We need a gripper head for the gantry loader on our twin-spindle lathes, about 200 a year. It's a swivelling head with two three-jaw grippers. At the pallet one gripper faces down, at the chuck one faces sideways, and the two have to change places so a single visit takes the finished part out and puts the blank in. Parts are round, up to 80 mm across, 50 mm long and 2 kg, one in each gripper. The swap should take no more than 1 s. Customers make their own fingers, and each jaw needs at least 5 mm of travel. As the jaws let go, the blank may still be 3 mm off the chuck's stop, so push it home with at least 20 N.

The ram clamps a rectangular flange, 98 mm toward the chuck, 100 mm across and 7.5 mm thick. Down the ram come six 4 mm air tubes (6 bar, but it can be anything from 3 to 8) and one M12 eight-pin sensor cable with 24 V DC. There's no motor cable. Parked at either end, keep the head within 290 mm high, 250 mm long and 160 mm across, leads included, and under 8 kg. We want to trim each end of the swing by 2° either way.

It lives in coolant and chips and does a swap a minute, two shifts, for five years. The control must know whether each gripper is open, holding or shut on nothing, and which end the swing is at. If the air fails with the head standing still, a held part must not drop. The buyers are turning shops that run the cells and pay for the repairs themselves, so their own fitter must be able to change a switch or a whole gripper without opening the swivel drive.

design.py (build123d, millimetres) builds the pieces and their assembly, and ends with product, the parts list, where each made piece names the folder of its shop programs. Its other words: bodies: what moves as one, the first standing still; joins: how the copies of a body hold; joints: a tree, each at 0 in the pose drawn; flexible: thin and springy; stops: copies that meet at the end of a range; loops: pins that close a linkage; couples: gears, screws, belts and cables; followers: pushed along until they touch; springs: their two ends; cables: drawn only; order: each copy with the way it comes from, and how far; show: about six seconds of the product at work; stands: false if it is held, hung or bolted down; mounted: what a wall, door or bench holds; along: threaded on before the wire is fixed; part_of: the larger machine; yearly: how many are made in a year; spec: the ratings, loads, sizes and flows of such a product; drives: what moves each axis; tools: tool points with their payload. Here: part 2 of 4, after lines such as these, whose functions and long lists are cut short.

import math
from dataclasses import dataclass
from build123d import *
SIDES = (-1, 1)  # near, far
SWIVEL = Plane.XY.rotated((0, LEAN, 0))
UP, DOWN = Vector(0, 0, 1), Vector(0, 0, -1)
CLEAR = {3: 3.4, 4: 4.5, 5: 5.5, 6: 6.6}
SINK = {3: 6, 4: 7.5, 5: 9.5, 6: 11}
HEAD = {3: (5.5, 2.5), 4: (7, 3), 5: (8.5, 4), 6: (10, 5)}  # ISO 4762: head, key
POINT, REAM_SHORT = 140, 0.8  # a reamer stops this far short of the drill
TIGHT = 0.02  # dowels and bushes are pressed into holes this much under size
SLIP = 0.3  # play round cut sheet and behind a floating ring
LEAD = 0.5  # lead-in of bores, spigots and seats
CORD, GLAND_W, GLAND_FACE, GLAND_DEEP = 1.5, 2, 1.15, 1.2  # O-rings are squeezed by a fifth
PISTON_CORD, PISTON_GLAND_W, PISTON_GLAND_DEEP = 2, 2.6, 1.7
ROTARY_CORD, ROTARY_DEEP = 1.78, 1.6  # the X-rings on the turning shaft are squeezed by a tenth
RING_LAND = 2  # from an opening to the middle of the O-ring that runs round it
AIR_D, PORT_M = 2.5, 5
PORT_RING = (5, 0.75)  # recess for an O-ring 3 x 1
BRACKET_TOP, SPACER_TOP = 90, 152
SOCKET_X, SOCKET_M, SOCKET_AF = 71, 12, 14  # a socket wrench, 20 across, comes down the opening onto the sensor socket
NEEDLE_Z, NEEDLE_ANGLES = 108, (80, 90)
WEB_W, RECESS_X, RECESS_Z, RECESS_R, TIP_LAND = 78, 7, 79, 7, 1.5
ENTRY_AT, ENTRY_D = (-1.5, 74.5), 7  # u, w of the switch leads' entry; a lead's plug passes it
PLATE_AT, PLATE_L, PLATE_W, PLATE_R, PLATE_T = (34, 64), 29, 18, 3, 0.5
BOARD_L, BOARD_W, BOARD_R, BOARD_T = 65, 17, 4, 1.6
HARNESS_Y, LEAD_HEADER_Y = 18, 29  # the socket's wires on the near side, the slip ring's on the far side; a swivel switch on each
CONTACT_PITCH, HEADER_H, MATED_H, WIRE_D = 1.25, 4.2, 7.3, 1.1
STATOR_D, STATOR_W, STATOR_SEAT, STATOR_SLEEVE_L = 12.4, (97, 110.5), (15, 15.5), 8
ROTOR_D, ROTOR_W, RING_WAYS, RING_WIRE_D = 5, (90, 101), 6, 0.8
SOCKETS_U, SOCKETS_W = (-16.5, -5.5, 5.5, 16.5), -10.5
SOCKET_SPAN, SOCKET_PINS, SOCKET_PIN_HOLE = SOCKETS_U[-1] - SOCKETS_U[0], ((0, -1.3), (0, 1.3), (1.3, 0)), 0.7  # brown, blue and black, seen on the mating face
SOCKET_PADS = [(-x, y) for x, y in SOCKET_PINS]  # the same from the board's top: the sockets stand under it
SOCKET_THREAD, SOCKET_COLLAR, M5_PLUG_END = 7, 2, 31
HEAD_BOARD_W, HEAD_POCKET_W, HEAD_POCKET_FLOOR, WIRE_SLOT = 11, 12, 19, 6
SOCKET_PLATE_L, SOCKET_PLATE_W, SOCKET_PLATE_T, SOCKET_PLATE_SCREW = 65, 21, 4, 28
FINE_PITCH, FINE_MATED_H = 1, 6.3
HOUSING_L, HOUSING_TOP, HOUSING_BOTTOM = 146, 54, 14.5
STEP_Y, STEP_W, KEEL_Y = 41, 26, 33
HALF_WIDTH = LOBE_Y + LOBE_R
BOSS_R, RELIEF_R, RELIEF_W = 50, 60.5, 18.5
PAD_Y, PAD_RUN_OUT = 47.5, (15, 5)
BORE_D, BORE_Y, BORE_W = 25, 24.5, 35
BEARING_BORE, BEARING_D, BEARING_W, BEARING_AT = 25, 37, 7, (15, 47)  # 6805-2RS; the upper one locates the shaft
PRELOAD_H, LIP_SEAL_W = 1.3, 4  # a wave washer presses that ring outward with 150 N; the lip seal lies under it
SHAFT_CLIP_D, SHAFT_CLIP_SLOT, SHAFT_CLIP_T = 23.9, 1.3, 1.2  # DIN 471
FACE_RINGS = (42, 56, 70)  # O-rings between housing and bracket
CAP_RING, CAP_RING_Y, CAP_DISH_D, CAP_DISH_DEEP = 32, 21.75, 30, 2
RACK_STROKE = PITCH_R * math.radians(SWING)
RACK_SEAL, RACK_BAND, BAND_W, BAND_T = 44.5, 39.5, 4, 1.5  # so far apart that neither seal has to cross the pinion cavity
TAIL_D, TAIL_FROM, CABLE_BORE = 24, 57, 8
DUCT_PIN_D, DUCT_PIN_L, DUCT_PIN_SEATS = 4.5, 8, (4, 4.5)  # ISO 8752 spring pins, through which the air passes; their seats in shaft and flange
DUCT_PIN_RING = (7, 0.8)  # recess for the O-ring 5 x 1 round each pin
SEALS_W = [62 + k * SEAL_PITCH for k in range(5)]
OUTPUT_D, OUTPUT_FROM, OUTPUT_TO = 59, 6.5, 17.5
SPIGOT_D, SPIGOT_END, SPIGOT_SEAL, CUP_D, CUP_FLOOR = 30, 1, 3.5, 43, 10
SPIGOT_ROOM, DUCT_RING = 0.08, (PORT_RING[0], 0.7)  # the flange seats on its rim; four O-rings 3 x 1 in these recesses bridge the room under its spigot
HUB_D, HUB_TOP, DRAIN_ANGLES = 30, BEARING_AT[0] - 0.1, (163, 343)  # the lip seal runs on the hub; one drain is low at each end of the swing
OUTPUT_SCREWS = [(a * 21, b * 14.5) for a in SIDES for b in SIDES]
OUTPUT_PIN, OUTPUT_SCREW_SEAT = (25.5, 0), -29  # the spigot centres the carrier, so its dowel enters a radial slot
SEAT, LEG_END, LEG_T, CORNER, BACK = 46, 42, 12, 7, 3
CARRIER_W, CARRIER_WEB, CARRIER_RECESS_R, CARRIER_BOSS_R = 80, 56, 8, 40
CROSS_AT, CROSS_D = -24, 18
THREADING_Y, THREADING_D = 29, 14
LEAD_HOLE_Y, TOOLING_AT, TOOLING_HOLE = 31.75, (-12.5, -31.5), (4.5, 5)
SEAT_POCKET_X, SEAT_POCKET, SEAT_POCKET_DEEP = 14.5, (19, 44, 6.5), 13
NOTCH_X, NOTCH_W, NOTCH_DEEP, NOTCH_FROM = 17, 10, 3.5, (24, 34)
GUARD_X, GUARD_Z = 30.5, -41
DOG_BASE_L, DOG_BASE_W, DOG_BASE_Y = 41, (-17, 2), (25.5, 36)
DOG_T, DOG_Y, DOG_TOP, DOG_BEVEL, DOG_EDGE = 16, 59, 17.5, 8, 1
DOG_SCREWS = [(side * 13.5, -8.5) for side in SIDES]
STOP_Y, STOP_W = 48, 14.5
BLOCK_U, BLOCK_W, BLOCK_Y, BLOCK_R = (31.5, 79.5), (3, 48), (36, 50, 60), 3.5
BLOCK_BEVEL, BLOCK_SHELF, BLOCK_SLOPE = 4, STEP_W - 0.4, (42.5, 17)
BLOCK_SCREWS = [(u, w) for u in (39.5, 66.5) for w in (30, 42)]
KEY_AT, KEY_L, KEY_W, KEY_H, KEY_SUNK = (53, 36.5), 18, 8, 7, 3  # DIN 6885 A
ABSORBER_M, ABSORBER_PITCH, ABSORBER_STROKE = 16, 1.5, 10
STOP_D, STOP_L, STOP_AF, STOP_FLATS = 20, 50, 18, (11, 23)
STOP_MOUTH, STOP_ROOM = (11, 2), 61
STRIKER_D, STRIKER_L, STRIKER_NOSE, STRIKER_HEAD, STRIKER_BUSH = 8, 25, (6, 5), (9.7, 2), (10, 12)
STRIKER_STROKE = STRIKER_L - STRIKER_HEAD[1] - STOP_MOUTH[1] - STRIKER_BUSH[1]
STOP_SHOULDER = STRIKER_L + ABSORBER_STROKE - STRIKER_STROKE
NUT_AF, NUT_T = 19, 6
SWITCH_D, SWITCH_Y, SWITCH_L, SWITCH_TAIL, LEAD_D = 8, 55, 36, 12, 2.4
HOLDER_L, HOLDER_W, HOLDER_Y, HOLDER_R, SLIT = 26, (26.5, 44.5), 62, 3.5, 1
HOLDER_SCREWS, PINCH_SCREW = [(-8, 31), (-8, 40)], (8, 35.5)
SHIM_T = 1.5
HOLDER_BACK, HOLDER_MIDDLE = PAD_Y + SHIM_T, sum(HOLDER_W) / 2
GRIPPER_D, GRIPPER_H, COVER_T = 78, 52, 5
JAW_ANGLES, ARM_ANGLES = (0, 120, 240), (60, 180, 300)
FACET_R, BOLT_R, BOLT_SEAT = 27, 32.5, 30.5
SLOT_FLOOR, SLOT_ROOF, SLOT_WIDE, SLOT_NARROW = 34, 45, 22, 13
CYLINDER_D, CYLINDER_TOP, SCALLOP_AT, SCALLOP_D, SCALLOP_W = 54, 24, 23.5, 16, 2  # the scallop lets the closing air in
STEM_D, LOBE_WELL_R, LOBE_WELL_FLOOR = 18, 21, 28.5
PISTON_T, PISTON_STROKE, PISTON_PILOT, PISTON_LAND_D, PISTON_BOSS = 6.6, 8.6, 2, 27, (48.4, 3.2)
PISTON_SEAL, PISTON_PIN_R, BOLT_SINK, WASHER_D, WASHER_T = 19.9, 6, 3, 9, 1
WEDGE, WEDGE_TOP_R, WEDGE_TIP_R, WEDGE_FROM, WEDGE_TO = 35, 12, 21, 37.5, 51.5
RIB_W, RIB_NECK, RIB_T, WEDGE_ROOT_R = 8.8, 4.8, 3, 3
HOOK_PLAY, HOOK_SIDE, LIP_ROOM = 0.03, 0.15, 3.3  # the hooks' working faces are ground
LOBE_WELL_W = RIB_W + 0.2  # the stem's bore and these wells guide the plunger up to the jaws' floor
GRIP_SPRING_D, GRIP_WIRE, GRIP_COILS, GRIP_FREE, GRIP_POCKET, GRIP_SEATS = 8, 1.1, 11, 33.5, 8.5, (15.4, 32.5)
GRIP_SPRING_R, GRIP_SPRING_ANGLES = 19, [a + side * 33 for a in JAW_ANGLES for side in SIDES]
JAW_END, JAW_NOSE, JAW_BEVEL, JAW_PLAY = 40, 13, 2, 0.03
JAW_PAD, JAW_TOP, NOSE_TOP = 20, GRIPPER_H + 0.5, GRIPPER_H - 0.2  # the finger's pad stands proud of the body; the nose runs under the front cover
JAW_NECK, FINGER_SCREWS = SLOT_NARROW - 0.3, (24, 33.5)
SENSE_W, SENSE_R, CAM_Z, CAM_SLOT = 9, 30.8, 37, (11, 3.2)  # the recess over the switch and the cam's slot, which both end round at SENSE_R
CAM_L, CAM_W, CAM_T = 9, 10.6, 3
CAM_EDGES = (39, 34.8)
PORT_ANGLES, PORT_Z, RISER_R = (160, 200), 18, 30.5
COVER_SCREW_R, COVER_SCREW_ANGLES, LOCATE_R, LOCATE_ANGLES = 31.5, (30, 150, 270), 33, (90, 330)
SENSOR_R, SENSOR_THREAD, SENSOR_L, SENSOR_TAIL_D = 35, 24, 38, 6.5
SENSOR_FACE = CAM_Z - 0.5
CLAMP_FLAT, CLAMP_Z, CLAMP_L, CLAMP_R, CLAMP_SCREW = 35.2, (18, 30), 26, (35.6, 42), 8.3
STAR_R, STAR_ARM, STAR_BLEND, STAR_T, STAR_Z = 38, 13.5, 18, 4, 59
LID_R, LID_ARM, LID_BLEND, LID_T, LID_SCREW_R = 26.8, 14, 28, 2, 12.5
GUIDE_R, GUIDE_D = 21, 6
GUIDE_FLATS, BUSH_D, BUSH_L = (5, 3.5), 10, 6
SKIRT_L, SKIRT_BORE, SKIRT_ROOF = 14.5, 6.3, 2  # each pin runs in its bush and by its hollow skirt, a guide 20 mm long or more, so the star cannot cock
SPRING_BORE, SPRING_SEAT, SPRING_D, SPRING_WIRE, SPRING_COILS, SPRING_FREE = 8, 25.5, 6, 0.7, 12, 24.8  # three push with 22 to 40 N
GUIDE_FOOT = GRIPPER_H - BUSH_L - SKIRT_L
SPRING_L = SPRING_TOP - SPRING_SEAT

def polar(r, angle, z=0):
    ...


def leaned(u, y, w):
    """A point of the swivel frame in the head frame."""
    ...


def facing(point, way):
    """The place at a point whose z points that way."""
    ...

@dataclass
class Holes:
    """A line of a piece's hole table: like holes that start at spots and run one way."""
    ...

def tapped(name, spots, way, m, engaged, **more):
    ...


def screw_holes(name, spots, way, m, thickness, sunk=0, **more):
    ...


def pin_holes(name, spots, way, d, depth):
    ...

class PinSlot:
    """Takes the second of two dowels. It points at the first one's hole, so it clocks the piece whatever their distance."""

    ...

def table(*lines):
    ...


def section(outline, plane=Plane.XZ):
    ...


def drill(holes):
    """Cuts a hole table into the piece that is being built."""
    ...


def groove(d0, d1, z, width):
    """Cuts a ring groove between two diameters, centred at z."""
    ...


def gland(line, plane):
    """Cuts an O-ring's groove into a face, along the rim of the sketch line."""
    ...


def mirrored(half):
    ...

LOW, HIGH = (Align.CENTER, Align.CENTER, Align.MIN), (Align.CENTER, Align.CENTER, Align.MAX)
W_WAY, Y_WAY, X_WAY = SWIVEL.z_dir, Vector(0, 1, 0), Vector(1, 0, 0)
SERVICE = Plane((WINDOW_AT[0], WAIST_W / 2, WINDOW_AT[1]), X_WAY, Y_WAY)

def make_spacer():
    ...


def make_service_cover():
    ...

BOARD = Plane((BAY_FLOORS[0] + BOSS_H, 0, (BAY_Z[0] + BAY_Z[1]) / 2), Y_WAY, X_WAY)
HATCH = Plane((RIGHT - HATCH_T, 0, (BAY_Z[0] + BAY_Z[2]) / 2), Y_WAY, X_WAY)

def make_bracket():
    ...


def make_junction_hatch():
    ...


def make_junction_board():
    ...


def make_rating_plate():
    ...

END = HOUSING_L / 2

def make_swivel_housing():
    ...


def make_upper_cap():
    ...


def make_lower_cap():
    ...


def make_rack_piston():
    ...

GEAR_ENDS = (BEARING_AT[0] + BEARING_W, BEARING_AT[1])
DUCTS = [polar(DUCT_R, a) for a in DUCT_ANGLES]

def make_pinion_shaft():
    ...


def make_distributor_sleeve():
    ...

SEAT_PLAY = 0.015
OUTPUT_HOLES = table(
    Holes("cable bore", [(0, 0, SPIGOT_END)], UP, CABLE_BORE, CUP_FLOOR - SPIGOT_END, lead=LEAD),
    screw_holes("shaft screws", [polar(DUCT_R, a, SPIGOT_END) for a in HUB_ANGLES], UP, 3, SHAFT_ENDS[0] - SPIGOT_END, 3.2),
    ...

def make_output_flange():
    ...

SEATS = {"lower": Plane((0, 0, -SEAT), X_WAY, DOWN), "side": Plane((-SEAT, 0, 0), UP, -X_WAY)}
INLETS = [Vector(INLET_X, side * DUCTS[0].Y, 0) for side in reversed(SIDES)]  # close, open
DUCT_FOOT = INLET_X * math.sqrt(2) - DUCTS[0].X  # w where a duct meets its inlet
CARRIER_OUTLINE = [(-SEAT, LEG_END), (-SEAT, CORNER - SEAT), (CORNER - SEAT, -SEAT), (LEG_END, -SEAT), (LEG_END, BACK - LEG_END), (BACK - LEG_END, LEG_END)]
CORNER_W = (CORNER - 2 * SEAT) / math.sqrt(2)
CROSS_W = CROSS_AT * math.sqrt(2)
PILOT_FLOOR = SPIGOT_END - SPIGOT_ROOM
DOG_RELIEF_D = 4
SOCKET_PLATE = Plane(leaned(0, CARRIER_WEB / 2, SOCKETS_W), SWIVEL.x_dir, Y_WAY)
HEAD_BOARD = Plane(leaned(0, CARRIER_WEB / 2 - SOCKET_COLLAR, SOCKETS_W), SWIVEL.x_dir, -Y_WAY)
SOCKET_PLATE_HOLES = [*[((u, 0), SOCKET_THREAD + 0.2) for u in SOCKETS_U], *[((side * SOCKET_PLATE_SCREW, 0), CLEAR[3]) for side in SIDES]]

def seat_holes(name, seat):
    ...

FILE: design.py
CARRIER_HOLES = table(
    *[line for name, seat in SEATS.items() for line in seat_holes(name, seat)],
    Holes("pilot", [leaned(0, 0, OUTPUT_FROM)], -W_WAY, SPIGOT_D, OUTPUT_FROM - PILOT_FLOOR, lead=LEAD, flat=True),
    Holes("cable bore", [leaned(0, 0, PILOT_FLOOR)], -W_WAY, CABLE_BORE, round(PILOT_FLOOR - SOCKETS_W + HEAD_POCKET_W / 2 - 1), lead=0.3),
    Holes("ducts", [leaned(p.X, p.Y, PILOT_FLOOR) for p in DUCTS], -W_WAY, AIR_D, round(PILOT_FLOOR - DUCT_FOOT + 1, 1), sink=DUCT_RING),
    pin_holes("flange dowel", [leaned(*OUTPUT_PIN, OUTPUT_FROM)], -W_WAY, 4 - TIGHT, 5),
    screw_holes("flange screws", [leaned(u, y, CORNER_W) for u, y in OUTPUT_SCREWS], W_WAY, 5, OUTPUT_FROM - CORNER_W, OUTPUT_SCREW_SEAT - CORNER_W),
    Holes("threading holes", [leaned(0, side * THREADING_Y, CORNER_W) for side in SIDES], W_WAY, THREADING_D, CROSS_W - CORNER_W - 4, flat=True),
    Holes("cross hole", [(CROSS_AT, -CARRIER_WEB / 2, CROSS_AT)], Y_WAY, CROSS_D, CARRIER_WEB + 0.3),
    Holes("tooling hole", [(TOOLING_AT[0], -CARRIER_WEB / 2, TOOLING_AT[1])], Y_WAY, *TOOLING_HOLE),
    tapped("plate threads", [SOCKET_PLATE.from_local_coords((side * SOCKET_PLATE_SCREW, 0)) for side in SIDES], -Y_WAY, 3, 6),
    Holes("pocket corners", [leaned(side * DOG_BASE_L / 2, -CARRIER_WEB / 2, w) for side in SIDES for w in DOG_BASE_W], Y_WAY, DOG_RELIEF_D, CARRIER_WEB / 2 - DOG_BASE_Y[0], flat=True),
    tapped("dog threads", [leaned(u, -DOG_BASE_Y[0], w) for u, w in DOG_SCREWS], Y_WAY, 6, 9.5),
    *[tapped(f"{name} guard threads", [p for a in SIDES for p in ((a * GUARD_X, side * CARRIER_W / 2, GUARD_Z), (GUARD_Z, side * CARRIER_W / 2, a * GUARD_X))], -side * Y_WAY, 3, 3) for name, side in zip(("near", "far"), SIDES)],
)


def head_pocket_line(land=0):
    with BuildSketch() as line:
        SlotCenterToCenter(SOCKET_SPAN, HEAD_POCKET_W + 2 * land)
    return line.sketch


def make_carrier():
    with BuildPart() as carrier:
        extrude(section(CARRIER_OUTLINE), CARRIER_W / 2, both=True)
        for side in SIDES:
            with BuildSketch(Plane.XZ.offset(side * CARRIER_WEB / 2)):
                with Locations((LEG_T - SEAT, LEG_T - SEAT)):
                    RectangleRounded(2 * SEAT, 2 * SEAT, CARRIER_RECESS_R, align=Align.MIN)
            extrude(amount=side * (CARRIER_W - CARRIER_WEB) / 2, mode=Mode.SUBTRACT)
        with BuildSketch(SWIVEL):
            Circle(CARRIER_BOSS_R)
            Rectangle(2 * SEAT, CARRIER_WEB, mode=Mode.INTERSECT)
        extrude(amount=OUTPUT_FROM)
        with BuildSketch(Plane(leaned(0, -DOG_BASE_Y[0], sum(DOG_BASE_W) / 2), SWIVEL.x_dir, -Y_WAY)):  # the dog sits in this pocket
            Rectangle(DOG_BASE_L, DOG_BASE_W[1] - DOG_BASE_W[0])
        extrude(amount=CARRIER_WEB / 2 - DOG_BASE_Y[0], mode=Mode.SUBTRACT)
        for seat in SEATS.values():
            with BuildSketch(seat):  # notches for switch leads
                for end, start in zip(SIDES, NOTCH_FROM):
                    with Locations(*[(end * NOTCH_X, side * CARRIER_W / 2) for side in SIDES]):
                        SlotOverall(CARRIER_W - 2 * start, NOTCH_W, rotation=90)
            extrude(amount=-NOTCH_DEEP, mode=Mode.SUBTRACT)
            with BuildSketch(seat):
                with Locations((SEAT_POCKET_X, 0)):
                    RectangleRounded(*SEAT_POCKET)
            extrude(amount=-SEAT_POCKET_DEEP, mode=Mode.SUBTRACT)
        extrude(SOCKET_PLATE * head_pocket_line(), HEAD_POCKET_FLOOR - CARRIER_WEB / 2, mode=Mode.SUBTRACT)
        with BuildSketch(SOCKET_PLATE):  # the slip ring's wires come through this slot
            SlotOverall(HEAD_POCKET_W - 2 * SLIP, WIRE_SLOT, rotation=90)
        extrude(amount=-CARRIER_WEB / 2, mode=Mode.SUBTRACT)
        gland(head_pocket_line(RING_LAND), SOCKET_PLATE)
        drill(CARRIER_HOLES)
    return carrier.part


def make_socket_plate():
    with BuildPart() as plate:
        with BuildSketch():
            SlotOverall(SOCKET_PLATE_L, SOCKET_PLATE_W)
            for centre, d in SOCKET_PLATE_HOLES:
                with Locations(centre):
                    Circle(d / 2, mode=Mode.SUBTRACT)
        extrude(amount=SOCKET_PLATE_T)
    return plate.part


def make_head_board():
    with BuildPart() as board:
        with BuildSketch():
            SlotCenterToCenter(SOCKET_SPAN, HEAD_BOARD_W)
            with Locations(*[(u + x, y) for u in SOCKETS_U for x, y in SOCKET_PADS]):
                Circle(SOCKET_PIN_HOLE / 2, mode=Mode.SUBTRACT)
        extrude(amount=BOARD_T)
    return board.part


DOG_PLAY = 0.05
DOG_HOLES = table(screw_holes("screw holes", [(u, -DOG_BASE_Y[0], w) for u, w in DOG_SCREWS], -Y_WAY, 6, DOG_BASE_Y[1] - DOG_BASE_Y[0]))


def make_stop_dog():
    foot = DOG_BASE_W[0] + DOG_PLAY
    with BuildPart() as dog:
        with Locations((0, -sum(DOG_BASE_Y) / 2, sum(DOG_BASE_W) / 2)):
            Box(DOG_BASE_L - 2 * DOG_PLAY, DOG_BASE_Y[1] - DOG_BASE_Y[0], DOG_BASE_W[1] - DOG_BASE_W[0] - 2 * DOG_PLAY)
        chamfer(dog.faces().sort_by(Axis.Y)[-1].edges(), LEAD)
        arm = [(-DOG_BASE_Y[1], foot), (DOG_BEVEL - DOG_Y, foot), (-DOG_Y, foot + DOG_BEVEL), (-DOG_Y, DOG_TOP), (-DOG_BASE_Y[1], DOG_TOP)]
        extrude(section(arm, Plane.YZ), DOG_T / 2, both=True)
        with BuildSketch(Plane.XY.offset(foot)):
            with Locations(*[(side * DOG_T / 2, -DOG_Y) for side in SIDES]):
                RegularPolygon(DOG_EDGE, 4)
        extrude(amount=DOG_TOP - foot, mode=Mode.SUBTRACT)
        drill(DOG_HOLES)
    return dog.part


def block_holes(side):
    return table(
        Holes("sleeve room", [(BLOCK_U[0], side * STOP_Y, STOP_W)], X_WAY, STOP_D + 0.4, STOP_ROOM - BLOCK_U[0], flat=True),
        Holes("absorber thread", [(BLOCK_U[1], side * STOP_Y, STOP_W)], -X_WAY, ABSORBER_M, BLOCK_U[1] - STOP_ROOM, thread=BLOCK_U[1] - STOP_ROOM, pitch=ABSORBER_PITCH),
        screw_holes("screw holes", [(u, side * BLOCK_Y[2], w) for u, w in BLOCK_SCREWS], -side * Y_WAY, 5, BLOCK_Y[2] - BLOCK_Y[1], 5.5),
    )


def make_near_stop_block():
    inner, seat, outer = (-y for y in BLOCK_Y)
    low, high = BLOCK_W
    with BuildPart() as block:
        end_view = [(outer, high), (outer, low + BLOCK_BEVEL), (outer + BLOCK_BEVEL, low), (inner - BLOCK_BEVEL, low), (inner, low + BLOCK_BEVEL), (inner, BLOCK_SLOPE[1]), (-BLOCK_SLOPE[0], BLOCK_SHELF), (seat, BLOCK_SHELF), (seat, high)]
        extrude(section(end_view, Plane.YZ.offset(BLOCK_U[0])), BLOCK_U[1] - BLOCK_U[0], dir=X_WAY)
        with BuildSketch(Plane.XZ) as side_view:
            Polygon((BLOCK_U[0], high), (BLOCK_U[0], STEP_W), (BLOCK_U[0] + STEP_W - low, low), (BLOCK_U[1], low), (BLOCK_U[1], high), align=None)
            fillet(side_view.vertices().group_by(Axis.Y)[-1], BLOCK_R)
        extrude(amount=BLOCK_Y[2], mode=Mode.INTERSECT)
        with Locations((END - 0.3, -HALF_WIDTH - 0.3, BLOCK_SHELF)):  # clears the lower cap
            Box(KEY_L, KEY_L, high, align=Align.MIN, mode=Mode.SUBTRACT)
        with BuildSketch(Plane.XZ.offset(-seat)):
            with Locations(KEY_AT):
                SlotOverall(KEY_L + 0.4, KEY_W, rotation=90)
        extrude(amount=KEY_H - KEY_SUNK + 0.2, mode=Mode.SUBTRACT)
        drill(block_holes(-1))
    return block.part


def make_far_stop_block():
    with BuildPart() as block:
        add(make_near_stop_block())
        mirror(about=Plane.XZ, mode=Mode.REPLACE)
    return block.part


STOP_OUTLINE = [(STOP_D / 2 - 0.8, 0), (STOP_D / 2, 0.8), (STOP_D / 2, STOP_L - LEAD), (STOP_D / 2 - LEAD, STOP_L)]
STOP_HOLES = table(
    Holes("bush seat", [(0, 0, 0)], UP, STRIKER_BUSH[0] - TIGHT, STOP_SHOULDER + 1, reamed=True, sink=STOP_MOUTH, lead=0.3),
    Holes("absorber thread", [(0, 0, STOP_L)], DOWN, ABSORBER_M, STOP_L - STOP_SHOULDER, thread=21, pitch=ABSORBER_PITCH, flat=True),
)


def make_stop_sleeve():
    with BuildPart() as sleeve:
        revolve(section([(0, 0), *STOP_OUTLINE, (0, STOP_L)]), Axis.Z)
        with Locations(*[(side * (STOP_AF + STOP_D) / 2, 0, sum(STOP_FLATS) / 2) for side in SIDES]):
            Box(STOP_D, STOP_D, STOP_FLATS[1] - STOP_FLATS[0], mode=Mode.SUBTRACT)
        drill(STOP_HOLES)
    return sleeve.part


def striker_outline(stock=0):
    """stock: left on the shank for grinding. The nose is crowned, and thin enough to stay out of the swivel switch's field."""
    (nose, nose_l), (head, head_l), shank = STRIKER_NOSE, STRIKER_HEAD, STRIKER_D / 2 - SEAT_PLAY + stock
    return [
        (nose / 4, 0), (nose / 2, 0.4), (nose / 2, nose_l - 1), (shank, nose_l), (shank, STRIKER_L - head_l),
        (head / 2, STRIKER_L - head_l), (head / 2, STRIKER_L - 0.3), (head / 2 - 0.3, STRIKER_L),
    ]


def make_striker():
    with BuildPart() as striker:
        revolve(section([(0, 0), *striker_outline(), (0, STRIKER_L)]), Axis.Z)
    return striker.part


HOLDER_HOLES = table(
    Holes("switch seat", [(0, -SWITCH_Y, HOLDER_W[1])], DOWN, SWITCH_D, HOLDER_W[1] - HOLDER_W[0] + 0.5, reamed=True, lead=0.3),
    screw_holes("screw holes", [(u, -HOLDER_Y, w) for u, w in HOLDER_SCREWS], Y_WAY, 4, HOLDER_Y - HOLDER_BACK, 4.5),
    screw_holes("pinch hole", [(PINCH_SCREW[0], -HOLDER_Y, PINCH_SCREW[1])], Y_WAY, 3, HOLDER_Y - SWITCH_Y - SLIT / 2, 3.5),
    Holes("pinch thread", [(PINCH_SCREW[0], -HOLDER_BACK, PINCH_SCREW[1])], -Y_WAY, 3, SWITCH_Y - HOLDER_BACK, thread=SWITCH_Y - HOLDER_BACK),
)


SHIM_HOLES = [((u, w - HOLDER_MIDDLE), CLEAR[m]) for m, spots in ((4, HOLDER_SCREWS), (3, [PINCH_SCREW])) for u, w in spots]


def make_switch_holder():
    with BuildPart() as holder:
        with BuildSketch(Plane.XZ.offset(HOLDER_BACK)):
            with Locations((0, HOLDER_MIDDLE)):
                RectangleRounded(HOLDER_L, HOLDER_W[1] - HOLDER_W[0], HOLDER_R)
        extrude(amount=HOLDER_Y - HOLDER_BACK)
        with Locations((HOLDER_L / 2, -SWITCH_Y, HOLDER_MIDDLE)):
            Box(HOLDER_L, SLIT, HOLDER_L, mode=Mode.SUBTRACT)
        drill(HOLDER_HOLES)
    return holder.part


def make_holder_shim():
    with BuildPart() as shim:
        with BuildSketch():
            RectangleRounded(HOLDER_L, HOLDER_W[1] - HOLDER_W[0], HOLDER_R)
            for centre, d in SHIM_HOLES:
                with Locations(centre):
                    Circle(d / 2, mode=Mode.SUBTRACT)
        extrude(amount=SHIM_T)
    return shim.part


BODY_R = GRIPPER_D / 2
STEM_BORE, STEM_SEAL = STEM_D + 0.05, (CYLINDER_TOP + LOBE_WELL_FLOOR) / 2
BODY_BORE = [(CYLINDER_D / 2 + LEAD, COVER_T), (CYLINDER_D / 2, COVER_T + LEAD), (CYLINDER_D / 2, CYLINDER_TOP), (STEM_BORE / 2, CYLINDER_TOP), (STEM_BORE / 2, GRIPPER_H)]
BODY_HOLES = table(
    Holes("spring pockets", [polar(GRIP_SPRING_R, a, CYLINDER_TOP) for a in GRIP_SPRING_ANGLES], UP, GRIP_POCKET, GRIP_SEATS[1] - CYLINDER_TOP, flat=True),
    Holes("bolt holes", [polar(BOLT_R, a, COVER_T) for a in ARM_ANGLES], UP, CLEAR[6], BOLT_SEAT - COVER_T + 0.5),
    tapped("cover threads", [polar(COVER_SCREW_R, a, COVER_T) for a in COVER_SCREW_ANGLES], UP, 3, 6.2),
    Holes("closing riser", [polar(RISER_R, PORT_ANGLES[0], COVER_T)], UP, AIR_D, CYLINDER_TOP - COVER_T - 0.5),
    Holes("opening riser", [polar(RISER_R, PORT_ANGLES[1], COVER_T)], UP, AIR_D, PORT_Z - COVER_T),
    *[Holes(f"side port {k + 1}", [polar(BODY_R - 0.5, a, PORT_Z)], -polar(1, a), PORT_M, BODY_R - 0.5 - RISER_R, thread=6, sink=(9.5, 0), above=1) for k, a in enumerate(PORT_ANGLES)],
    Holes("spring holes", [polar(GUIDE_R, a, GRIPPER_H) for a in ARM_ANGLES], DOWN, SPRING_BORE, GRIPPER_H - SPRING_SEAT - REAM_SHORT, reamed=True, flat=True),
    Holes("bush seats", [polar(GUIDE_R, a, GRIPPER_H) for a in ARM_ANGLES], DOWN, BUSH_D - TIGHT, BUSH_L, lead=0.3, flat=True),
    tapped("lid threads", [polar(LID_SCREW_R, a, GRIPPER_H) for a in ARM_ANGLES], DOWN, 3, 4),
    *[tapped(f"clamp threads {k + 1}", [polar(CLAMP_FLAT, a, sum(CLAMP_Z) / 2) + polar(side * CLAMP_SCREW, a + 90) for side in SIDES], -polar(1, a), 3, 4.4) for k, a in enumerate(JAW_ANGLES)],
)


def radial_slots(angles, inner, outer, width, z):
    """Round-ended slots whose centres run from one radius to another."""
    with BuildSketch(Plane.XY.offset(z)) as slots:
        with PolarLocations((inner + outer) / 2, len(angles), angles[0]):
            SlotCenterToCenter(outer - inner, width)
    return slots.sketch


def make_gripper_body():
    with BuildPart() as body:
        revolve(section([(BODY_R, COVER_T), (BODY_R, GRIPPER_H), *reversed(BODY_BORE)]), Axis.Z)
        with Locations(polar(SCALLOP_AT, PORT_ANGLES[0], CYLINDER_TOP)):
            Cylinder(SCALLOP_D / 2, SCALLOP_W, align=HIGH, mode=Mode.SUBTRACT)
        groove(STEM_D, STEM_D + 2 * GLAND_DEEP, STEM_SEAL, GLAND_W)
        extrude(radial_slots(JAW_ANGLES, 0, GRIPPER_D, SLOT_WIDE, SLOT_FLOOR), SLOT_ROOF - SLOT_FLOOR, mode=Mode.SUBTRACT)
        extrude(radial_slots(JAW_ANGLES, 0, GRIPPER_D, SLOT_NARROW, SLOT_ROOF), GRIPPER_H - SLOT_ROOF, mode=Mode.SUBTRACT)
        extrude(radial_slots(JAW_ANGLES, 0, LOBE_WELL_R, LOBE_WELL_W, LOBE_WELL_FLOOR), SLOT_FLOOR - LOBE_WELL_FLOOR, mode=Mode.SUBTRACT)
        extrude(radial_slots(JAW_ANGLES, SENSOR_R, GRIPPER_D, SWITCH_D, COVER_T), SLOT_FLOOR - COVER_T, mode=Mode.SUBTRACT)
        extrude(radial_slots(ARM_ANGLES, BOLT_R, GRIPPER_D, SINK[6], BOLT_SEAT), GRIPPER_H - BOLT_SEAT, mode=Mode.SUBTRACT)
        with BuildSketch(Plane.XY.offset(CLAMP_Z[0])):
            with PolarLocations(CLAMP_FLAT, 3, JAW_ANGLES[0]):
                Rectangle(SWITCH_D, BODY_R, align=(Align.MIN, Align.CENTER))
        extrude(amount=CLAMP_Z[1] - CLAMP_Z[0], mode=Mode.SUBTRACT)
        for angle in ARM_ANGLES:  # facets between the jaws
            facet = [(FACET_R, GRIPPER_H), (GRIPPER_H, FACET_R), (GRIPPER_H, GRIPPER_H)]
            extrude(section(facet, Plane.XZ.rotated((0, 0, angle))), BODY_R, both=True, mode=Mode.SUBTRACT)
        drill(BODY_HOLES)
    return body.part


PISTON_BACK = CYLINDER_TOP - PISTON_T
COVER_TOP = PISTON_BACK - PISTON_STROKE
COVER_SPIGOT_R, COVER_SEAL = CYLINDER_D / 2 - 0.02, COVER_T + 1.7
COVER_OUTLINE = [(BODY_R - 0.3, 0), (BODY_R, 0.3), (BODY_R, COVER_T - 0.3), (BODY_R - 0.3, COVER_T), (COVER_SPIGOT_R, COVER_T), (COVER_SPIGOT_R, COVER_TOP - LEAD), (COVER_SPIGOT_R - LEAD, COVER_TOP)]
RISERS = [polar(RISER_R, a) for a in PORT_ANGLES]


def cover_gallery(k):
    """A cross hole from the rim, under a riser, to an inlet."""
    way = (INLETS[k] - RISERS[k]).normalized()
    back = INLETS[k].dot(way) + math.sqrt(BODY_R**2 - INLETS[k].cross(way).length ** 2)
    return Holes(f"gallery {k + 1}", [INLETS[k] - way * back + UP * COVER_T / 2], way, 3, round(back + 0.5, 1), thread=4.5, above=0.3)


COVER_DOWELS = [polar(LOCATE_R, a) for a in LOCATE_ANGLES]
COVER_SLOT = PinSlot(COVER_DOWELS, UP, 4, COVER_T + 0.5)
COVER_HOLES = table(
    Holes("air dish", [(0, 0, COVER_TOP)], DOWN, PISTON_BOSS[0] + 2 * SLIP, PISTON_BOSS[1] + SLIP, flat=True),
    Holes("bolt room", [(0, 0, COVER_TOP)], DOWN, 12, 7, flat=True),
    screw_holes("bolt holes", [polar(BOLT_R, a) for a in ARM_ANGLES], UP, 6, COVER_T),
    screw_holes("screw holes", [polar(COVER_SCREW_R, a) for a in COVER_SCREW_ANGLES], UP, 3, COVER_T, 3.2),
    pin_holes("dowel hole", COVER_DOWELS[:1], UP, 4, COVER_T + 0.5),
    Holes("closing inlet", [INLETS[0]], UP, AIR_D, COVER_T / 2 + 0.5),
    Holes("opening inlet", [INLETS[1]], UP, AIR_D, COVER_TOP),
    Holes("riser holes", [p + UP * COVER_T for p in RISERS], DOWN, 2.2, COVER_T / 2, sink=PORT_RING),
    cover_gallery(0),
    cover_gallery(1),
)


def make_rear_cover():
    with BuildPart() as cover:
        revolve(section([(0, 0), *COVER_OUTLINE, (0, COVER_TOP)]), Axis.Z)
        groove(CYLINDER_D - 2 * GLAND_DEEP, CYLINDER_D, COVER_SEAL, GLAND_W)
        extrude(radial_slots(JAW_ANGLES, SENSOR_R, GRIPPER_D, SWITCH_D + 0.4, 0), COVER_T, mode=Mode.SUBTRACT)
        drill(COVER_HOLES)
        COVER_SLOT.cut()
    return cover.part


PISTON_R, STEM_END, BOSS_END = CYLINDER_D / 2 - 0.05, CYLINDER_TOP - PISTON_PILOT, PISTON_BACK - PISTON_BOSS[1]
PISTON_REAR = [(PISTON_BOSS[0] / 2 - LEAD, BOSS_END), (PISTON_BOSS[0] / 2, BOSS_END + LEAD), (PISTON_BOSS[0] / 2, PISTON_BACK), (PISTON_R - LEAD, PISTON_BACK), (PISTON_R, PISTON_BACK + LEAD)]
PISTON_FRONT = [(PISTON_R, CYLINDER_TOP - 1.2), (PISTON_R - LEAD, CYLINDER_TOP - 0.7), (PISTON_LAND_D / 2, CYLINDER_TOP - 0.7), (PISTON_LAND_D / 2, CYLINDER_TOP)]
PISTON_HOLES = table(
    Holes("bolt hole", [(0, 0, BOSS_END)], UP, CLEAR[5], CYLINDER_TOP - BOSS_END, sink=(WASHER_D + 1, BOLT_SINK)),
    Holes("stem seat", [(0, 0, CYLINDER_TOP)], DOWN, STEM_D + 0.02, PISTON_PILOT, lead=0.3, flat=True),
    Holes("spring pockets", [polar(GRIP_SPRING_R, a, CYLINDER_TOP) for a in GRIP_SPRING_ANGLES], DOWN, GRIP_POCKET, CYLINDER_TOP - GRIP_SEATS[0], flat=True),
    Holes("pin hole", [(PISTON_PIN_R, 0, STEM_END)], DOWN, 2, 3),  # the pin keeps the pockets in line with the body's
)


def make_gripper_piston():
    with BuildPart() as piston:
        revolve(section([(0, BOSS_END), *PISTON_REAR, *PISTON_FRONT, (0, CYLINDER_TOP)]), Axis.Z)
        groove(CYLINDER_D - 2 * PISTON_GLAND_DEEP, CYLINDER_D, PISTON_SEAL, PISTON_GLAND_W)
        drill(PISTON_HOLES)
    return piston.part


# The wedge's face: z out of the slope, x down it, y across the lobe.
WEDGE_FACE = Plane((WEDGE_TOP_R, 0, WEDGE_TO), (math.sin(math.radians(WEDGE)), 0, -math.cos(math.radians(WEDGE))), (math.cos(math.radians(WEDGE)), 0, math.sin(math.radians(WEDGE))))
HOOK_W = RIB_T + 2 * HOOK_PLAY
PLUNGER_HOLES = table(tapped("bolt thread", [(0, 0, STEM_END)], UP, 5, 7), Holes("pin hole", [(PISTON_PIN_R, 0, STEM_END)], UP, 2.2, 3.5))


def three_arms(reach, width, blend, first):
    with BuildSketch() as arms:
        with PolarLocations(0, 3, first):
            Rectangle(reach, width, align=(Align.MIN, Align.CENTER))
        fillet([v for v in arms.vertices() if Vector(v).length < width], blend)
    return arms.sketch


def make_wedge_plunger():
    with BuildPart() as plunger:
        extrude(Pos(Z=WEDGE_FROM) * three_arms(WEDGE_TIP_R, RIB_W, WEDGE_ROOT_R, JAW_ANGLES[0]), WEDGE_TO - WEDGE_FROM)
        for angle in JAW_ANGLES:
            with Locations(Rot(Z=angle) * WEDGE_FACE.location):
                Box(2 * WEDGE_TIP_R, RIB_W + 1, WEDGE_TOP_R, align=LOW, mode=Mode.SUBTRACT)
                with Locations(*[(0, side * (RIB_NECK + RIB_T) / 2, -RIB_T) for side in SIDES]):  # the jaw's lips run here
                    Box(2 * WEDGE_TIP_R, RIB_T, LIP_ROOM, align=HIGH, mode=Mode.SUBTRACT)
        revolve(section([(0, STEM_END), (STEM_D / 2 - LEAD, STEM_END), (STEM_D / 2, STEM_END + LEAD), (STEM_D / 2, WEDGE_FROM), (0, WEDGE_FROM)]), Axis.Z)
        drill(PLUNGER_HOLES)
    return plunger.part


CAM_ROOF = CAM_Z + CAM_SLOT[1]
JAW_HOLES = table(
    Holes("inner finger thread", [(FINGER_SCREWS[0], 0, JAW_TOP)], DOWN, 4, 8, thread=6.6, sink=(6, 2)),
    Holes("outer finger thread", [(FINGER_SCREWS[1], 0, JAW_TOP)], DOWN, 4, JAW_TOP - CAM_ROOF, thread=JAW_TOP - CAM_ROOF, sink=(6, 2)),  # the cam's screw lies at its foot
)


def make_master_jaw():
    with BuildPart() as jaw:
        wide, narrow = SLOT_WIDE / 2 - JAW_PLAY, JAW_NECK / 2
        half = [(wide, SLOT_FLOOR + JAW_PLAY), (wide, SLOT_ROOF - JAW_PLAY), (narrow, SLOT_ROOF - JAW_PLAY), (narrow, JAW_TOP)]
        extrude(section(mirrored(half), Plane.YZ.offset(JAW_NOSE)), JAW_END - JAW_NOSE, dir=X_WAY)
        chamfer(jaw.faces().sort_by(Axis.Z)[-1].edges().sort_by(Axis.X)[-1], JAW_BEVEL)
        with Locations((JAW_PAD, 0, NOSE_TOP)):
            Box(JAW_PAD, SLOT_WIDE, LID_T, align=(Align.MAX, Align.CENTER, Align.MIN), mode=Mode.SUBTRACT)
        with Locations(WEDGE_FACE.location):  # T-slot for the plunger's rib
            with Locations((0, 0, -2 * RIB_T - HOOK_PLAY)):
                Box(GRIPPER_D, GRIPPER_D, WEDGE_TOP_R, align=HIGH, mode=Mode.SUBTRACT)
            with Locations((0, 0, HOOK_PLAY)):
                Box(GRIPPER_D, RIB_W + 2 * HOOK_SIDE, HOOK_W, align=HIGH, mode=Mode.SUBTRACT)
                Box(GRIPPER_D, RIB_NECK + 2 * HOOK_SIDE, WEDGE_TOP_R, align=HIGH, mode=Mode.SUBTRACT)
        extrude(radial_slots([0], SENSE_R, JAW_END, SENSE_W, SLOT_FLOOR), CAM_Z - SLOT_FLOOR, mode=Mode.SUBTRACT)
        extrude(radial_slots([0], SENSE_R, JAW_END, CAM_SLOT[0], CAM_Z), CAM_SLOT[1], mode=Mode.SUBTRACT)
        drill(JAW_HOLES)
    return jaw.part


def make_switch_cam():
    """Its switching edge lies at +x."""
    with BuildPart() as cam:
        with BuildSketch():
            with Locations((CAM_L / 2, 0)):
                SlotOverall(2 * CAM_L, CAM_W)
            Rectangle(CAM_L, 2 * CAM_W, mode=Mode.INTERSECT)
        extrude(amount=CAM_T)
    return cam.part


LID_HOLES = ((GUIDE_R, GUIDE_D + 0.8), (LID_SCREW_R, CLEAR[3]))


def make_front_cover():
    with BuildPart() as lid:
        with BuildSketch():
            add(three_arms(LID_R, LID_ARM, LID_BLEND, ARM_ANGLES[0]))
            for r, d in LID_HOLES:
                with PolarLocations(r, 3, ARM_ANGLES[0]):
                    Circle(d / 2, mode=Mode.SUBTRACT)
        extrude(amount=LID_T)
    return lid.part


STAR_SINK_D, STAR_WINDOW_D = 6.8, 6.4


def make_pusher_star():
    with BuildPart() as star:
        with BuildSketch() as outline:
            add(three_arms(STAR_R, STAR_ARM, STAR_BLEND, ARM_ANGLES[0]))
            fillet([v for v in outline.vertices() if Vector(v).length > STAR_R], 1)
            with PolarLocations(LID_SCREW_R, 3, ARM_ANGLES[0]):  # the front cover's screw heads dip in here
                Circle(STAR_WINDOW_D / 2, mode=Mode.SUBTRACT)
        extrude(amount=STAR_T)
        with Locations(*[polar(GUIDE_R, a, STAR_T) for a in ARM_ANGLES]):
            CounterSinkHole(CLEAR[3] / 2, STAR_SINK_D / 2, counter_sink_angle=90)
    return star.part


PIN_R, SKIRT_R, PIN_L = GUIDE_D / 2 - 0.02, SPRING_BORE / 2 - 0.03, STAR_Z - GUIDE_FOOT
GUIDE_OUTLINE = [(SKIRT_R - 0.3, 0), (SKIRT_R, 0.3), (SKIRT_R, SKIRT_L), (PIN_R, SKIRT_L), (PIN_R, PIN_L - 0.3), (PIN_R - 0.3, PIN_L)]
GUIDE_HOLES = table(tapped("star thread", [(0, 0, PIN_L)], DOWN, 3, 6), Holes("spring room", [(0, 0, 0)], UP, SKIRT_BORE, SKIRT_L - SKIRT_ROOF, flat=True))


def make_guide_pin():
    with BuildPart() as pin:
        revolve(section([(0, 0), *GUIDE_OUTLINE, (0, PIN_L)]), Axis.Z)
        with Locations(*[(side * (GUIDE_FLATS[0] + GUIDE_D) / 2, 0, PIN_L) for side in SIDES]):  # a spanner holds it while the star's screw turns
            Box(GUIDE_D, GUIDE_D, GUIDE_FLATS[1], align=HIGH, mode=Mode.SUBTRACT)
        drill(GUIDE_HOLES)
    return pin.part


def tube(outer, inner, length):
    with BuildPart() as part:
        Cylinder(outer / 2, length, align=LOW)
        Cylinder(inner / 2, length, align=LOW, mode=Mode.SUBTRACT)
    return part.part


def make_star_spring():
    return tube(SPRING_D, SPRING_D - 2 * SPRING_WIRE, SPRING_L)


def make_grip_spring():
    return tube(GRIP_SPRING_D, GRIP_SPRING_D - 2 * GRIP_WIRE, GRIP_SEATS[1] - GRIP_SEATS[0])


CLAMP_HOLES = table(screw_holes("screw holes", [(CLAMP_R[1], side * CLAMP_SCREW, sum(CLAMP_Z) / 2) for side in SIDES], -X_WAY, 3, CLAMP_R[1] - CLAMP_R[0], 3.2))


def make_switch_clamp():
    with BuildPart() as clamp:
        with BuildSketch(Plane.YZ.offset(CLAMP_R[0])):
            with Locations((0, sum(CLAMP_Z) / 2)):
                RectangleRounded(CLAMP_L, CLAMP_Z[1] - CLAMP_Z[0] - 0.4, 1)
        extrude(amount=CLAMP_R[1] - CLAMP_R[0])
        with Locations((SENSOR_R, 0, 0)):
            Cylinder(SWITCH_D / 2, GRIPPER_H, align=LOW, mode=Mode.SUBTRACT)
        drill(CLAMP_HOLES)
    return clamp.part


# Bought parts


def turned(outline):
    with BuildPart() as part:
        revolve(section(outline), Axis.Z)
    return part.part

def screw(m, length, head, key, top, deep):
    """head: the outline above the shank; the key socket is that deep under top."""
    tip = 0.12 * m
    with BuildPart() as part:
        revolve(section([(0, -length), (m / 2 - tip, -length), (m / 2, tip - length), *head, (0, top)]), Axis.Z)
        with BuildSketch(Plane.XY.offset(top)):
            RegularPolygon(key / 2, 6, major_radius=False)
        extrude(amount=-deep, mode=Mode.SUBTRACT)
    return part.part


def make_cap_screw(m, length):
    r = HEAD[m][0] / 2
    return screw(m, length, [(m / 2, 0), (r, 0), (r, 0.9 * m), (r - 0.08 * m, m)], HEAD[m][1], m, 0.55 * m)


def make_set_screw(m, length):
    return screw(m, length, [(m / 2, 0)], m / 2, 0, 0.4 * length)


def make_button_screw(length):
    return screw(3, length, [(1.5, 0), (2.85, 0), (2.85, 0.25), (2.6, 0.66), (1.3, 1.65)], 2, 1.65, 1.1)


def make_countersunk_screw():
    return screw(3, 10, [(1.5, -1.86), (3.36, 0)], 2, 0, 1.3)


def make_dowel(d, length):
    c = 0.1 * d
    return turned([(0, 0), (d / 2 - c, 0), (d / 2, c), (d / 2, length - c), (d / 2 - c, length), (0, length)])


def make_duct_pin():
    """A slotted spring pin as it sits in its holes, with the slot along the load; the slot is left out"""
    r, bore, taper = DUCT_PIN_D / 2, AIR_D / 2, 0.8
    return turned([(bore, 0), (r - 0.2, 0), (r, taper), (r, DUCT_PIN_L - taper), (r - 0.2, DUCT_PIN_L), (bore, DUCT_PIN_L)])


def make_o_ring(bore, cord):
    with BuildPart() as ring:
        Torus((bore + cord) / 2, cord / 2)
    return ring.part


def make_laid_ring(line):
    """An O-ring as it lies in a groove that isn't round, under a face at z = 0."""
    path = Pos(Z=-GLAND_FACE / 2) * line.wire()
    with BuildPart() as ring:
        with BuildSketch(Plane(path @ 0, z_dir=path % 0)):
            Circle(CORD / 2)
        sweep(path=path)
    return ring.part


def make_rotary_seal():
    middle, lobe = (TAIL_D + ROTARY_DEEP) / 2, ROTARY_CORD / 5
    with BuildPart() as ring:
        with BuildSketch(Plane.XZ):
            with Locations((middle, 0)):
                Rectangle(ROTARY_CORD - lobe, ROTARY_CORD - lobe)
                with GridLocations(ROTARY_CORD - 2 * lobe, ROTARY_CORD - 2 * lobe, 2, 2):
                    Circle(lobe)
        revolve(axis=Axis.Z)
    return ring.part


def make_output_seal():
    rim, lip = BEARING_D / 2, HUB_D / 2 - 0.2
    return turned([(rim, 0), (rim, LIP_SEAL_W), (lip + 1.2, LIP_SEAL_W), (lip, 1.2), (lip + 0.6, 0.9), (lip + 1.8, LIP_SEAL_W - 1), (rim - 1.2, LIP_SEAL_W - 1), (rim - 1.2, 0)])


def make_bearing_inner():
    return tube(28.8, BEARING_BORE, BEARING_W)


def make_bearing_outer():
    return tube(BEARING_D, 29.3, BEARING_W)


def circlip(seat, free_edge, lug, gap, thickness):
    """A ring that lies on the groove's floor at radius seat; its gap and lugs are at -y."""
    with BuildPart() as clip:
        with BuildSketch():
            Circle(max(seat, free_edge))
            Circle(min(seat, free_edge), mode=Mode.SUBTRACT)
            with Locations(*[polar((seat + lug) / 2, 270 + side * math.degrees((gap + abs(seat - lug)) / (seat + lug))) for side in SIDES]):
                Circle(abs(seat - lug) / 2 - 0.05)
                Circle(1, mode=Mode.SUBTRACT)
            Rectangle(gap, 2 * seat, align=(Align.CENTER, Align.MAX), mode=Mode.SUBTRACT)
        extrude(amount=thickness)
    return clip.part


def make_wear_band():
    with BuildPart() as band:
        add(tube(BORE_D - 0.04, BORE_D - 2 * BAND_T, BAND_W))
        Box(BORE_D, 1.5, 2 * BAND_W, align=(Align.MIN, Align.CENTER, Align.CENTER), mode=Mode.SUBTRACT)
    return band.part


def make_key():
    with BuildPart() as key:
        with BuildSketch():
            SlotOverall(KEY_L, KEY_W, rotation=90)
        extrude(amount=KEY_H)
        chamfer(key.edges().filter_by(Plane.XY), 0.3)
    return key.part


def crests(d, start, end, pitch):
    """The outline of a thread that shows."""
    return [p for k in range(int((end - start) / pitch)) for z in [start + k * pitch] for p in ((d / 2, z), (d / 2 - 0.55 * pitch, z + 0.4 * pitch), (d / 2, z + 0.8 * pitch))]


# The absorber is drawn from the face of its stop sleeve.
ABSORBER_THREAD, ABSORBER_NECK, ABSORBER_L = (31, 98), 108, 113
ROD_D, ROD_L = 5, 24
NUT_AT = BLOCK_U[1] - DOG_T / 2


def make_absorber_body():
    return turned([
        (0, STOP_SHOULDER + ROD_L), (ROD_D / 2 + 0.05, STOP_SHOULDER + ROD_L), (ROD_D / 2 + 0.05, STOP_SHOULDER), (7, STOP_SHOULDER), (7, ABSORBER_THREAD[0]), (ABSORBER_M / 2, ABSORBER_THREAD[0]),
        *crests(ABSORBER_M, NUT_AT + NUT_T + 0.5, ABSORBER_THREAD[1], ABSORBER_PITCH), (ABSORBER_M / 2 - 1, ABSORBER_THREAD[1]), (5.25, ABSORBER_THREAD[1]),
        (5.25, ABSORBER_NECK), (6, ABSORBER_NECK), (6, ABSORBER_L - 1), (5, ABSORBER_L), (0, ABSORBER_L),
    ])


def make_absorber_rod():
    return make_dowel(ROD_D, ROD_L)


def make_nut(m, across, height):
    with BuildPart() as nut:
        with BuildSketch():
            RegularPolygon(across / 2, 6, major_radius=False, rotation=30)
            Circle(m / 2, mode=Mode.SUBTRACT)
        extrude(amount=height)
    return nut.part


def make_swivel_switch():
    clamped = [w - RELIEF_W for w in HOLDER_W]
    r = SWITCH_D / 2
    return turned([(0, 0), (r - 0.6, 0), *crests(SWITCH_D, 0.6, clamped[0], 1), *crests(SWITCH_D, clamped[1], SWITCH_L, 1), (r, SWITCH_L), (1.5, SWITCH_L), (1.5, SWITCH_L + SWITCH_TAIL), (0, SWITCH_L + SWITCH_TAIL)])


def make_jaw_switch():
    clamped = [SENSOR_FACE - z for z in reversed(CLAMP_Z)]
    r = SWITCH_D / 2
    return turned([(0, 0), (r - 0.6, 0), (r - 0.6, 2), *crests(SWITCH_D, 2, clamped[0], 1), *crests(SWITCH_D, clamped[1], SENSOR_THREAD, 1), (r, SENSOR_THREAD), (SENSOR_TAIL_D / 2, SENSOR_THREAD), (SENSOR_TAIL_D / 2, SENSOR_L), (0, SENSOR_L)])


def make_port_plug():
    with BuildPart() as plug:
        with BuildSketch():
            RegularPolygon(4, 6, major_radius=False)
        extrude(amount=4)
        Cylinder(PORT_M / 2, 4, align=HIGH)
    return plug.part


def push_in(d, length):
    return [(AIR_D / 2, -4), (PORT_M / 2, -4), (PORT_M / 2, 0), (d / 2, 0), (d / 2, length - 2.5), (2.8, length - 2.5), (2.8, length - 1), (3.8, length - 1), (3.8, length), (2.05, length), (2.05, length - 13), (AIR_D / 2, length - 13)]


def make_air_fitting():
    return turned(push_in(8, 17))


def make_flow_control():
    with BuildPart() as valve:
        revolve(section(push_in(9, 34)), Axis.Z)
        with Locations(facing((3, 0, NEEDLE_Z - BRACKET_TOP), X_WAY)):  # the needle's screw; the body swivels on its thread
            Cylinder(3, 5, align=LOW)
            with Locations((0, 0, 5)):
                Box(0.6, 4, 2, mode=Mode.SUBTRACT)
    return valve.part


def make_slip_ring_stator():
    (foot, top), bore = STATOR_W, ROTOR_D / 2 + 0.05
    return turned([(0, ROTOR_W[1] + 0.2), (bore, ROTOR_W[1] + 0.2), (bore, foot), (STATOR_D / 2, foot), (STATOR_D / 2, top - LEAD), (STATOR_D / 2 - LEAD, top), (0, top)])


def make_m5_socket():
    """Its collar seals on the back of the socket plate, at z = 0."""
    with BuildPart() as socket:
        revolve(section([(0, -SOCKET_COLLAR), (4.5, -SOCKET_COLLAR), (4.5, 0), (SOCKET_THREAD / 2, 0), (SOCKET_THREAD / 2, 9), (2.55, 9), (2.55, 4.5), (0, 4.5)]), Axis.Z)
        with Locations(*[(x, y, -SOCKET_COLLAR) for x, y in SOCKET_PINS]):
            Cylinder(SOCKET_PIN_HOLE / 2 - 0.05, BOARD_T + 0.6, align=HIGH)
    return socket.part


def make_m5_plug():
    return turned([(0, 4.5), (2.5, 4.5), (2.5, 9), (3.25, 9), (3.25, 16), (3, 16), (3, M5_PLUG_END - 5), (1.8, M5_PLUG_END), (0, M5_PLUG_END)])


def make_rotor_header():
    with BuildPart() as header:
        with Locations((-0.45, 0, HEADER_H)):
            Box(2.9, (RING_WAYS + 2) * FINE_PITCH, HEADER_H, align=HIGH)
        with Locations((-0.3, 0, HEADER_H)):  # off centre, so that the plug fits one way only
            Box(1.9, (RING_WAYS + 1) * FINE_PITCH + 0.1, 2.9, align=HIGH, mode=Mode.SUBTRACT)
    return header.part


def make_rotor_plug():
    with BuildPart() as plug:
        with Locations((-0.3, 0, FINE_MATED_H)):
            Box(1.8, (RING_WAYS + 1) * FINE_PITCH, 4.95, align=HIGH)
        with Locations((-0.45, 0, FINE_MATED_H)):
            Box(2.8, (RING_WAYS + 1) * FINE_PITCH, 2, align=HIGH)
    return plug.part


def plug_section(contacts, play=0):
    """The row of contacts lies along y; the rib at one side keys the plug."""
    with BuildSketch() as outline:
        Rectangle(2.4 + play, (contacts + 1) * CONTACT_PITCH + play)
        Rectangle(1.8, 2 + play, align=(Align.MAX, Align.CENTER))
    return outline.sketch


def make_header(contacts):
    with BuildPart() as header:
        with Locations((-0.35, 0)):
            Box(4.25, (contacts - 1) * CONTACT_PITCH + 4.5, HEADER_H, align=LOW)
        extrude(Pos(Z=HEADER_H) * plug_section(contacts, 0.1), -2.6, mode=Mode.SUBTRACT)
    return header.part


def make_plug(contacts):
    with BuildPart() as plug:
        extrude(Pos(Z=MATED_H) * plug_section(contacts), -5.7)
        with Locations((-1.8, 0, MATED_H)):  # the latch's thumb pad
            Box(2, 3, 2.5, align=HIGH)
    return plug.part


SOCKET_TAIL = 7


def make_sensor_socket():
    with BuildPart() as socket:
        revolve(section([(0, -SOCKET_TAIL), (4, -SOCKET_TAIL), (4, -6.5), (SOCKET_M / 2, -6.5), (SOCKET_M / 2, 4), (6, 4), (6, 16), (4.7, 16), (4.7, 6), (0, 6)]), Axis.Z)
        with BuildSketch():
            RegularPolygon(SOCKET_AF / 2, 6, major_radius=False, rotation=30)
        extrude(amount=4)
        with Locations((0, 0, 6)):
            with PolarLocations(2.8, 8):
                Cylinder(0.4, 7, align=LOW)
            with Locations((4.7, 0, 0)):  # coding key
                Box(1.4, 1.2, 10, align=LOW)
    return socket.part


def make_grommet():
    bore, r = LEAD_D / 2, ENTRY_D / 2 + 0.35  # squeezed in its hole, it grips the lead
    return turned([(bore, -3), (r - 0.5, -3), (r, -2.5), (r, 0.5), (r - 0.5, 0.8), (1.6, 0.8), (bore, 0.4)])


BASE = Pos(Z=SEAT + STAR_Z + STAR_T)
UNIT = BASE * SWIVEL.location
GRIPPERS = [BASE * seat.location for seat in SEATS.values()]
CAPS = [UNIT * Plane((end * END, 0, 0), (0, end, 0), (end, 0, 0)).location for end in SIDES]
RACKS = [UNIT * Plane((-side * RACK_STROKE / 2, side * BORE_Y, BORE_W), (0, -side, 0), X_WAY).location for side in SIDES]
STOPS = [UNIT * Plane((DOG_T / 2, side * STOP_Y, STOP_W), Y_WAY, X_WAY).location for side in SIDES]
HOLDERS = [UNIT, UNIT * Rot(Z=180)]
JAWS = [g * Rot(Z=a) for g in GRIPPERS for a in JAW_ANGLES]
CLAMPS = [g * Rot(Z=a) for g in GRIPPERS for a in JAW_ANGLES[1:]]
GUIDES = [g * Pos(polar(GUIDE_R, a)) for g in GRIPPERS for a in ARM_ANGLES]
BOARD_TOP = BASE * BOARD.offset(BOARD_T).location
LEAD_HEADERS = [Pos(side * LEAD_HEADER_Y, 0) for side in SIDES]
HARNESS_HEADERS = [BOARD_TOP * Pos(side * HARNESS_Y, 0) * Rot(Z=-90) for side in SIDES]
HEAD_BOARD_TOP = BASE * HEAD_BOARD.offset(BOARD_T).location
SOCKETS = [BASE * SOCKET_PLATE.location * Pos(u, 0) * Rot(Z=180) for u in SOCKETS_U]
STRIKERS = [STOPS[0], STOPS[1] * Pos(Z=-STRIKER_STROKE)]
CAMS = [g * Rot(Z=a) * Pos(edge - CAM_L / 2, 0, CAM_Z) for g in GRIPPERS for a, edge in zip(JAW_ANGLES[1:], CAM_EDGES)]
GRIP_SPRINGS = [g * Pos(polar(GRIP_SPRING_R, a)) for g in GRIPPERS for a in GRIP_SPRING_ANGLES]


def copies(piece, frames, places=(Location(),)):
    return [frame * place * piece for frame in frames for place in places]


def heights(*levels):
    return [Pos(Z=z) for z in levels]


if __name__ == "__main__":
    assembly = Compound(children=[
        BASE * make_spacer(),  # Spacer-1
        BASE * make_bracket(),  # Bracket-1
        UNIT * Plane((PLATE_AT[0], -WEB_W / 2, PLATE_AT[1]), X_WAY, -Y_WAY).location * make_rating_plate(),  # Rating plate-1
        UNIT * make_swivel_housing(),  # Swivel housing-1
        CAPS[0] * make_upper_cap(),  # Upper cap-1
        CAPS[1] * make_lower_cap(),  # Lower cap-1
        *copies(make_rack_piston(), RACKS),  # Rack piston
        UNIT * make_pinion_shaft(),  # Pinion shaft-1
        UNIT * make_distributor_sleeve(),  # Distributor sleeve-1
        UNIT * make_output_flange(),  # Output flange-1
        BASE * make_carrier(),  # Carrier-1
        UNIT * make_stop_dog(),  # Stop dog-1
        UNIT * make_near_stop_block(),  # Near stop block-1
        UNIT * make_far_stop_block(),  # Far stop block-1
        *copies(make_stop_sleeve(), STOPS),  # Stop sleeve
        *copies(make_switch_holder(), HOLDERS),  # Switch holder
        *copies(make_gripper_body(), GRIPPERS),  # Gripper body
        *copies(make_rear_cover(), GRIPPERS),  # Rear cover
        *copies(make_gripper_piston(), GRIPPERS),  # Gripper piston
        *copies(make_wedge_plunger(), GRIPPERS),  # Wedge plunger
        *copies(make_master_jaw(), JAWS),  # Master jaw
        *copies(make_front_cover(), GRIPPERS, heights(GRIPPER_H)),  # Front cover
        *copies(make_pusher_star(), GRIPPERS, heights(STAR_Z)),  # Pusher star
        *copies(make_guide_pin(), GUIDES, heights(GUIDE_FOOT)),  # Guide pin
        *copies(make_star_spring(), GUIDES, heights(SPRING_SEAT)),  # Star spring
        *copies(make_switch_clamp(), CLAMPS),  # Switch clamp
        BASE * BOARD.location * make_junction_board(),  # Junction board-1
        BASE * HATCH.location * make_junction_hatch(),  # Junction hatch-1
        BASE * SERVICE.location * make_service_cover(),  # Service cover-1
        BASE * SOCKET_PLATE.location * make_socket_plate(),  # Socket plate-1
        BASE * HEAD_BOARD.location * make_head_board(),  # Head board-1
        *copies(make_striker(), STRIKERS),  # Striker
        *copies(make_holder_shim(), HOLDERS, [Plane((0, -PAD_Y, HOLDER_MIDDLE), X_WAY, -Y_WAY).location]),  # Holder shim
        *copies(make_grip_spring(), GRIP_SPRINGS, heights(GRIP_SEATS[0])),  # Grip spring
        *copies(make_switch_cam(), CAMS),  # Switch cam
        *copies(make_bearing_inner(), [UNIT], heights(*BEARING_AT)),  # Bearing inner ring
        *copies(make_bearing_outer(), [UNIT], heights(*BEARING_AT)),  # Bearing outer ring
        UNIT * Pos(Z=GEAR_ENDS[0]) * tube(BEARING_D - 0.4, 30.5, PRELOAD_H),  # Preload washer-1
        UNIT * Pos(Z=BEARING_AT[0] - SLIP - LIP_SEAL_W) * make_output_seal(),  # Output seal-1
        UNIT * Pos(Z=BEARING_AT[1] + BEARING_W) * circlip(SHAFT_CLIP_D / 2, 14.3, 16.3, 4.2, SHAFT_CLIP_T),  # Shaft circlip-1
        *copies(make_wear_band(), RACKS, heights(*[end * RACK_BAND - BAND_W / 2 for end in SIDES])),  # Wear band
        *copies(make_o_ring(21, PISTON_CORD), RACKS, heights(-RACK_SEAL, RACK_SEAL)),  # Rack seal
        *copies(make_o_ring(CAP_RING, CORD), CAPS, [Pos(side * CAP_RING_Y, BORE_W, GLAND_FACE / 2) for side in SIDES]),  # Cap O-ring
        UNIT * Pos(Z=HOUSING_TOP - GLAND_FACE / 2) * make_o_ring(FACE_RINGS[0], CORD),  # Inner face O-ring-1
        UNIT * Pos(Z=HOUSING_TOP - GLAND_FACE / 2) * make_o_ring(FACE_RINGS[1], CORD),  # Middle face O-ring-1
        UNIT * Pos(Z=HOUSING_TOP - GLAND_FACE / 2) * make_o_ring(FACE_RINGS[2], CORD),  # Outer face O-ring-1
        *copies(make_rotary_seal(), [UNIT], heights(*SEALS_W)),  # Rotary seal
        *copies(make_o_ring(29, CORD), [UNIT], heights(*SEALS_W)),  # Sleeve O-ring
        *copies(make_o_ring(5, 1), [UNIT], OUTPUT_HOLES["O-ring recesses"].places(DUCT_PIN_RING[1] / 2)),  # Duct O-ring
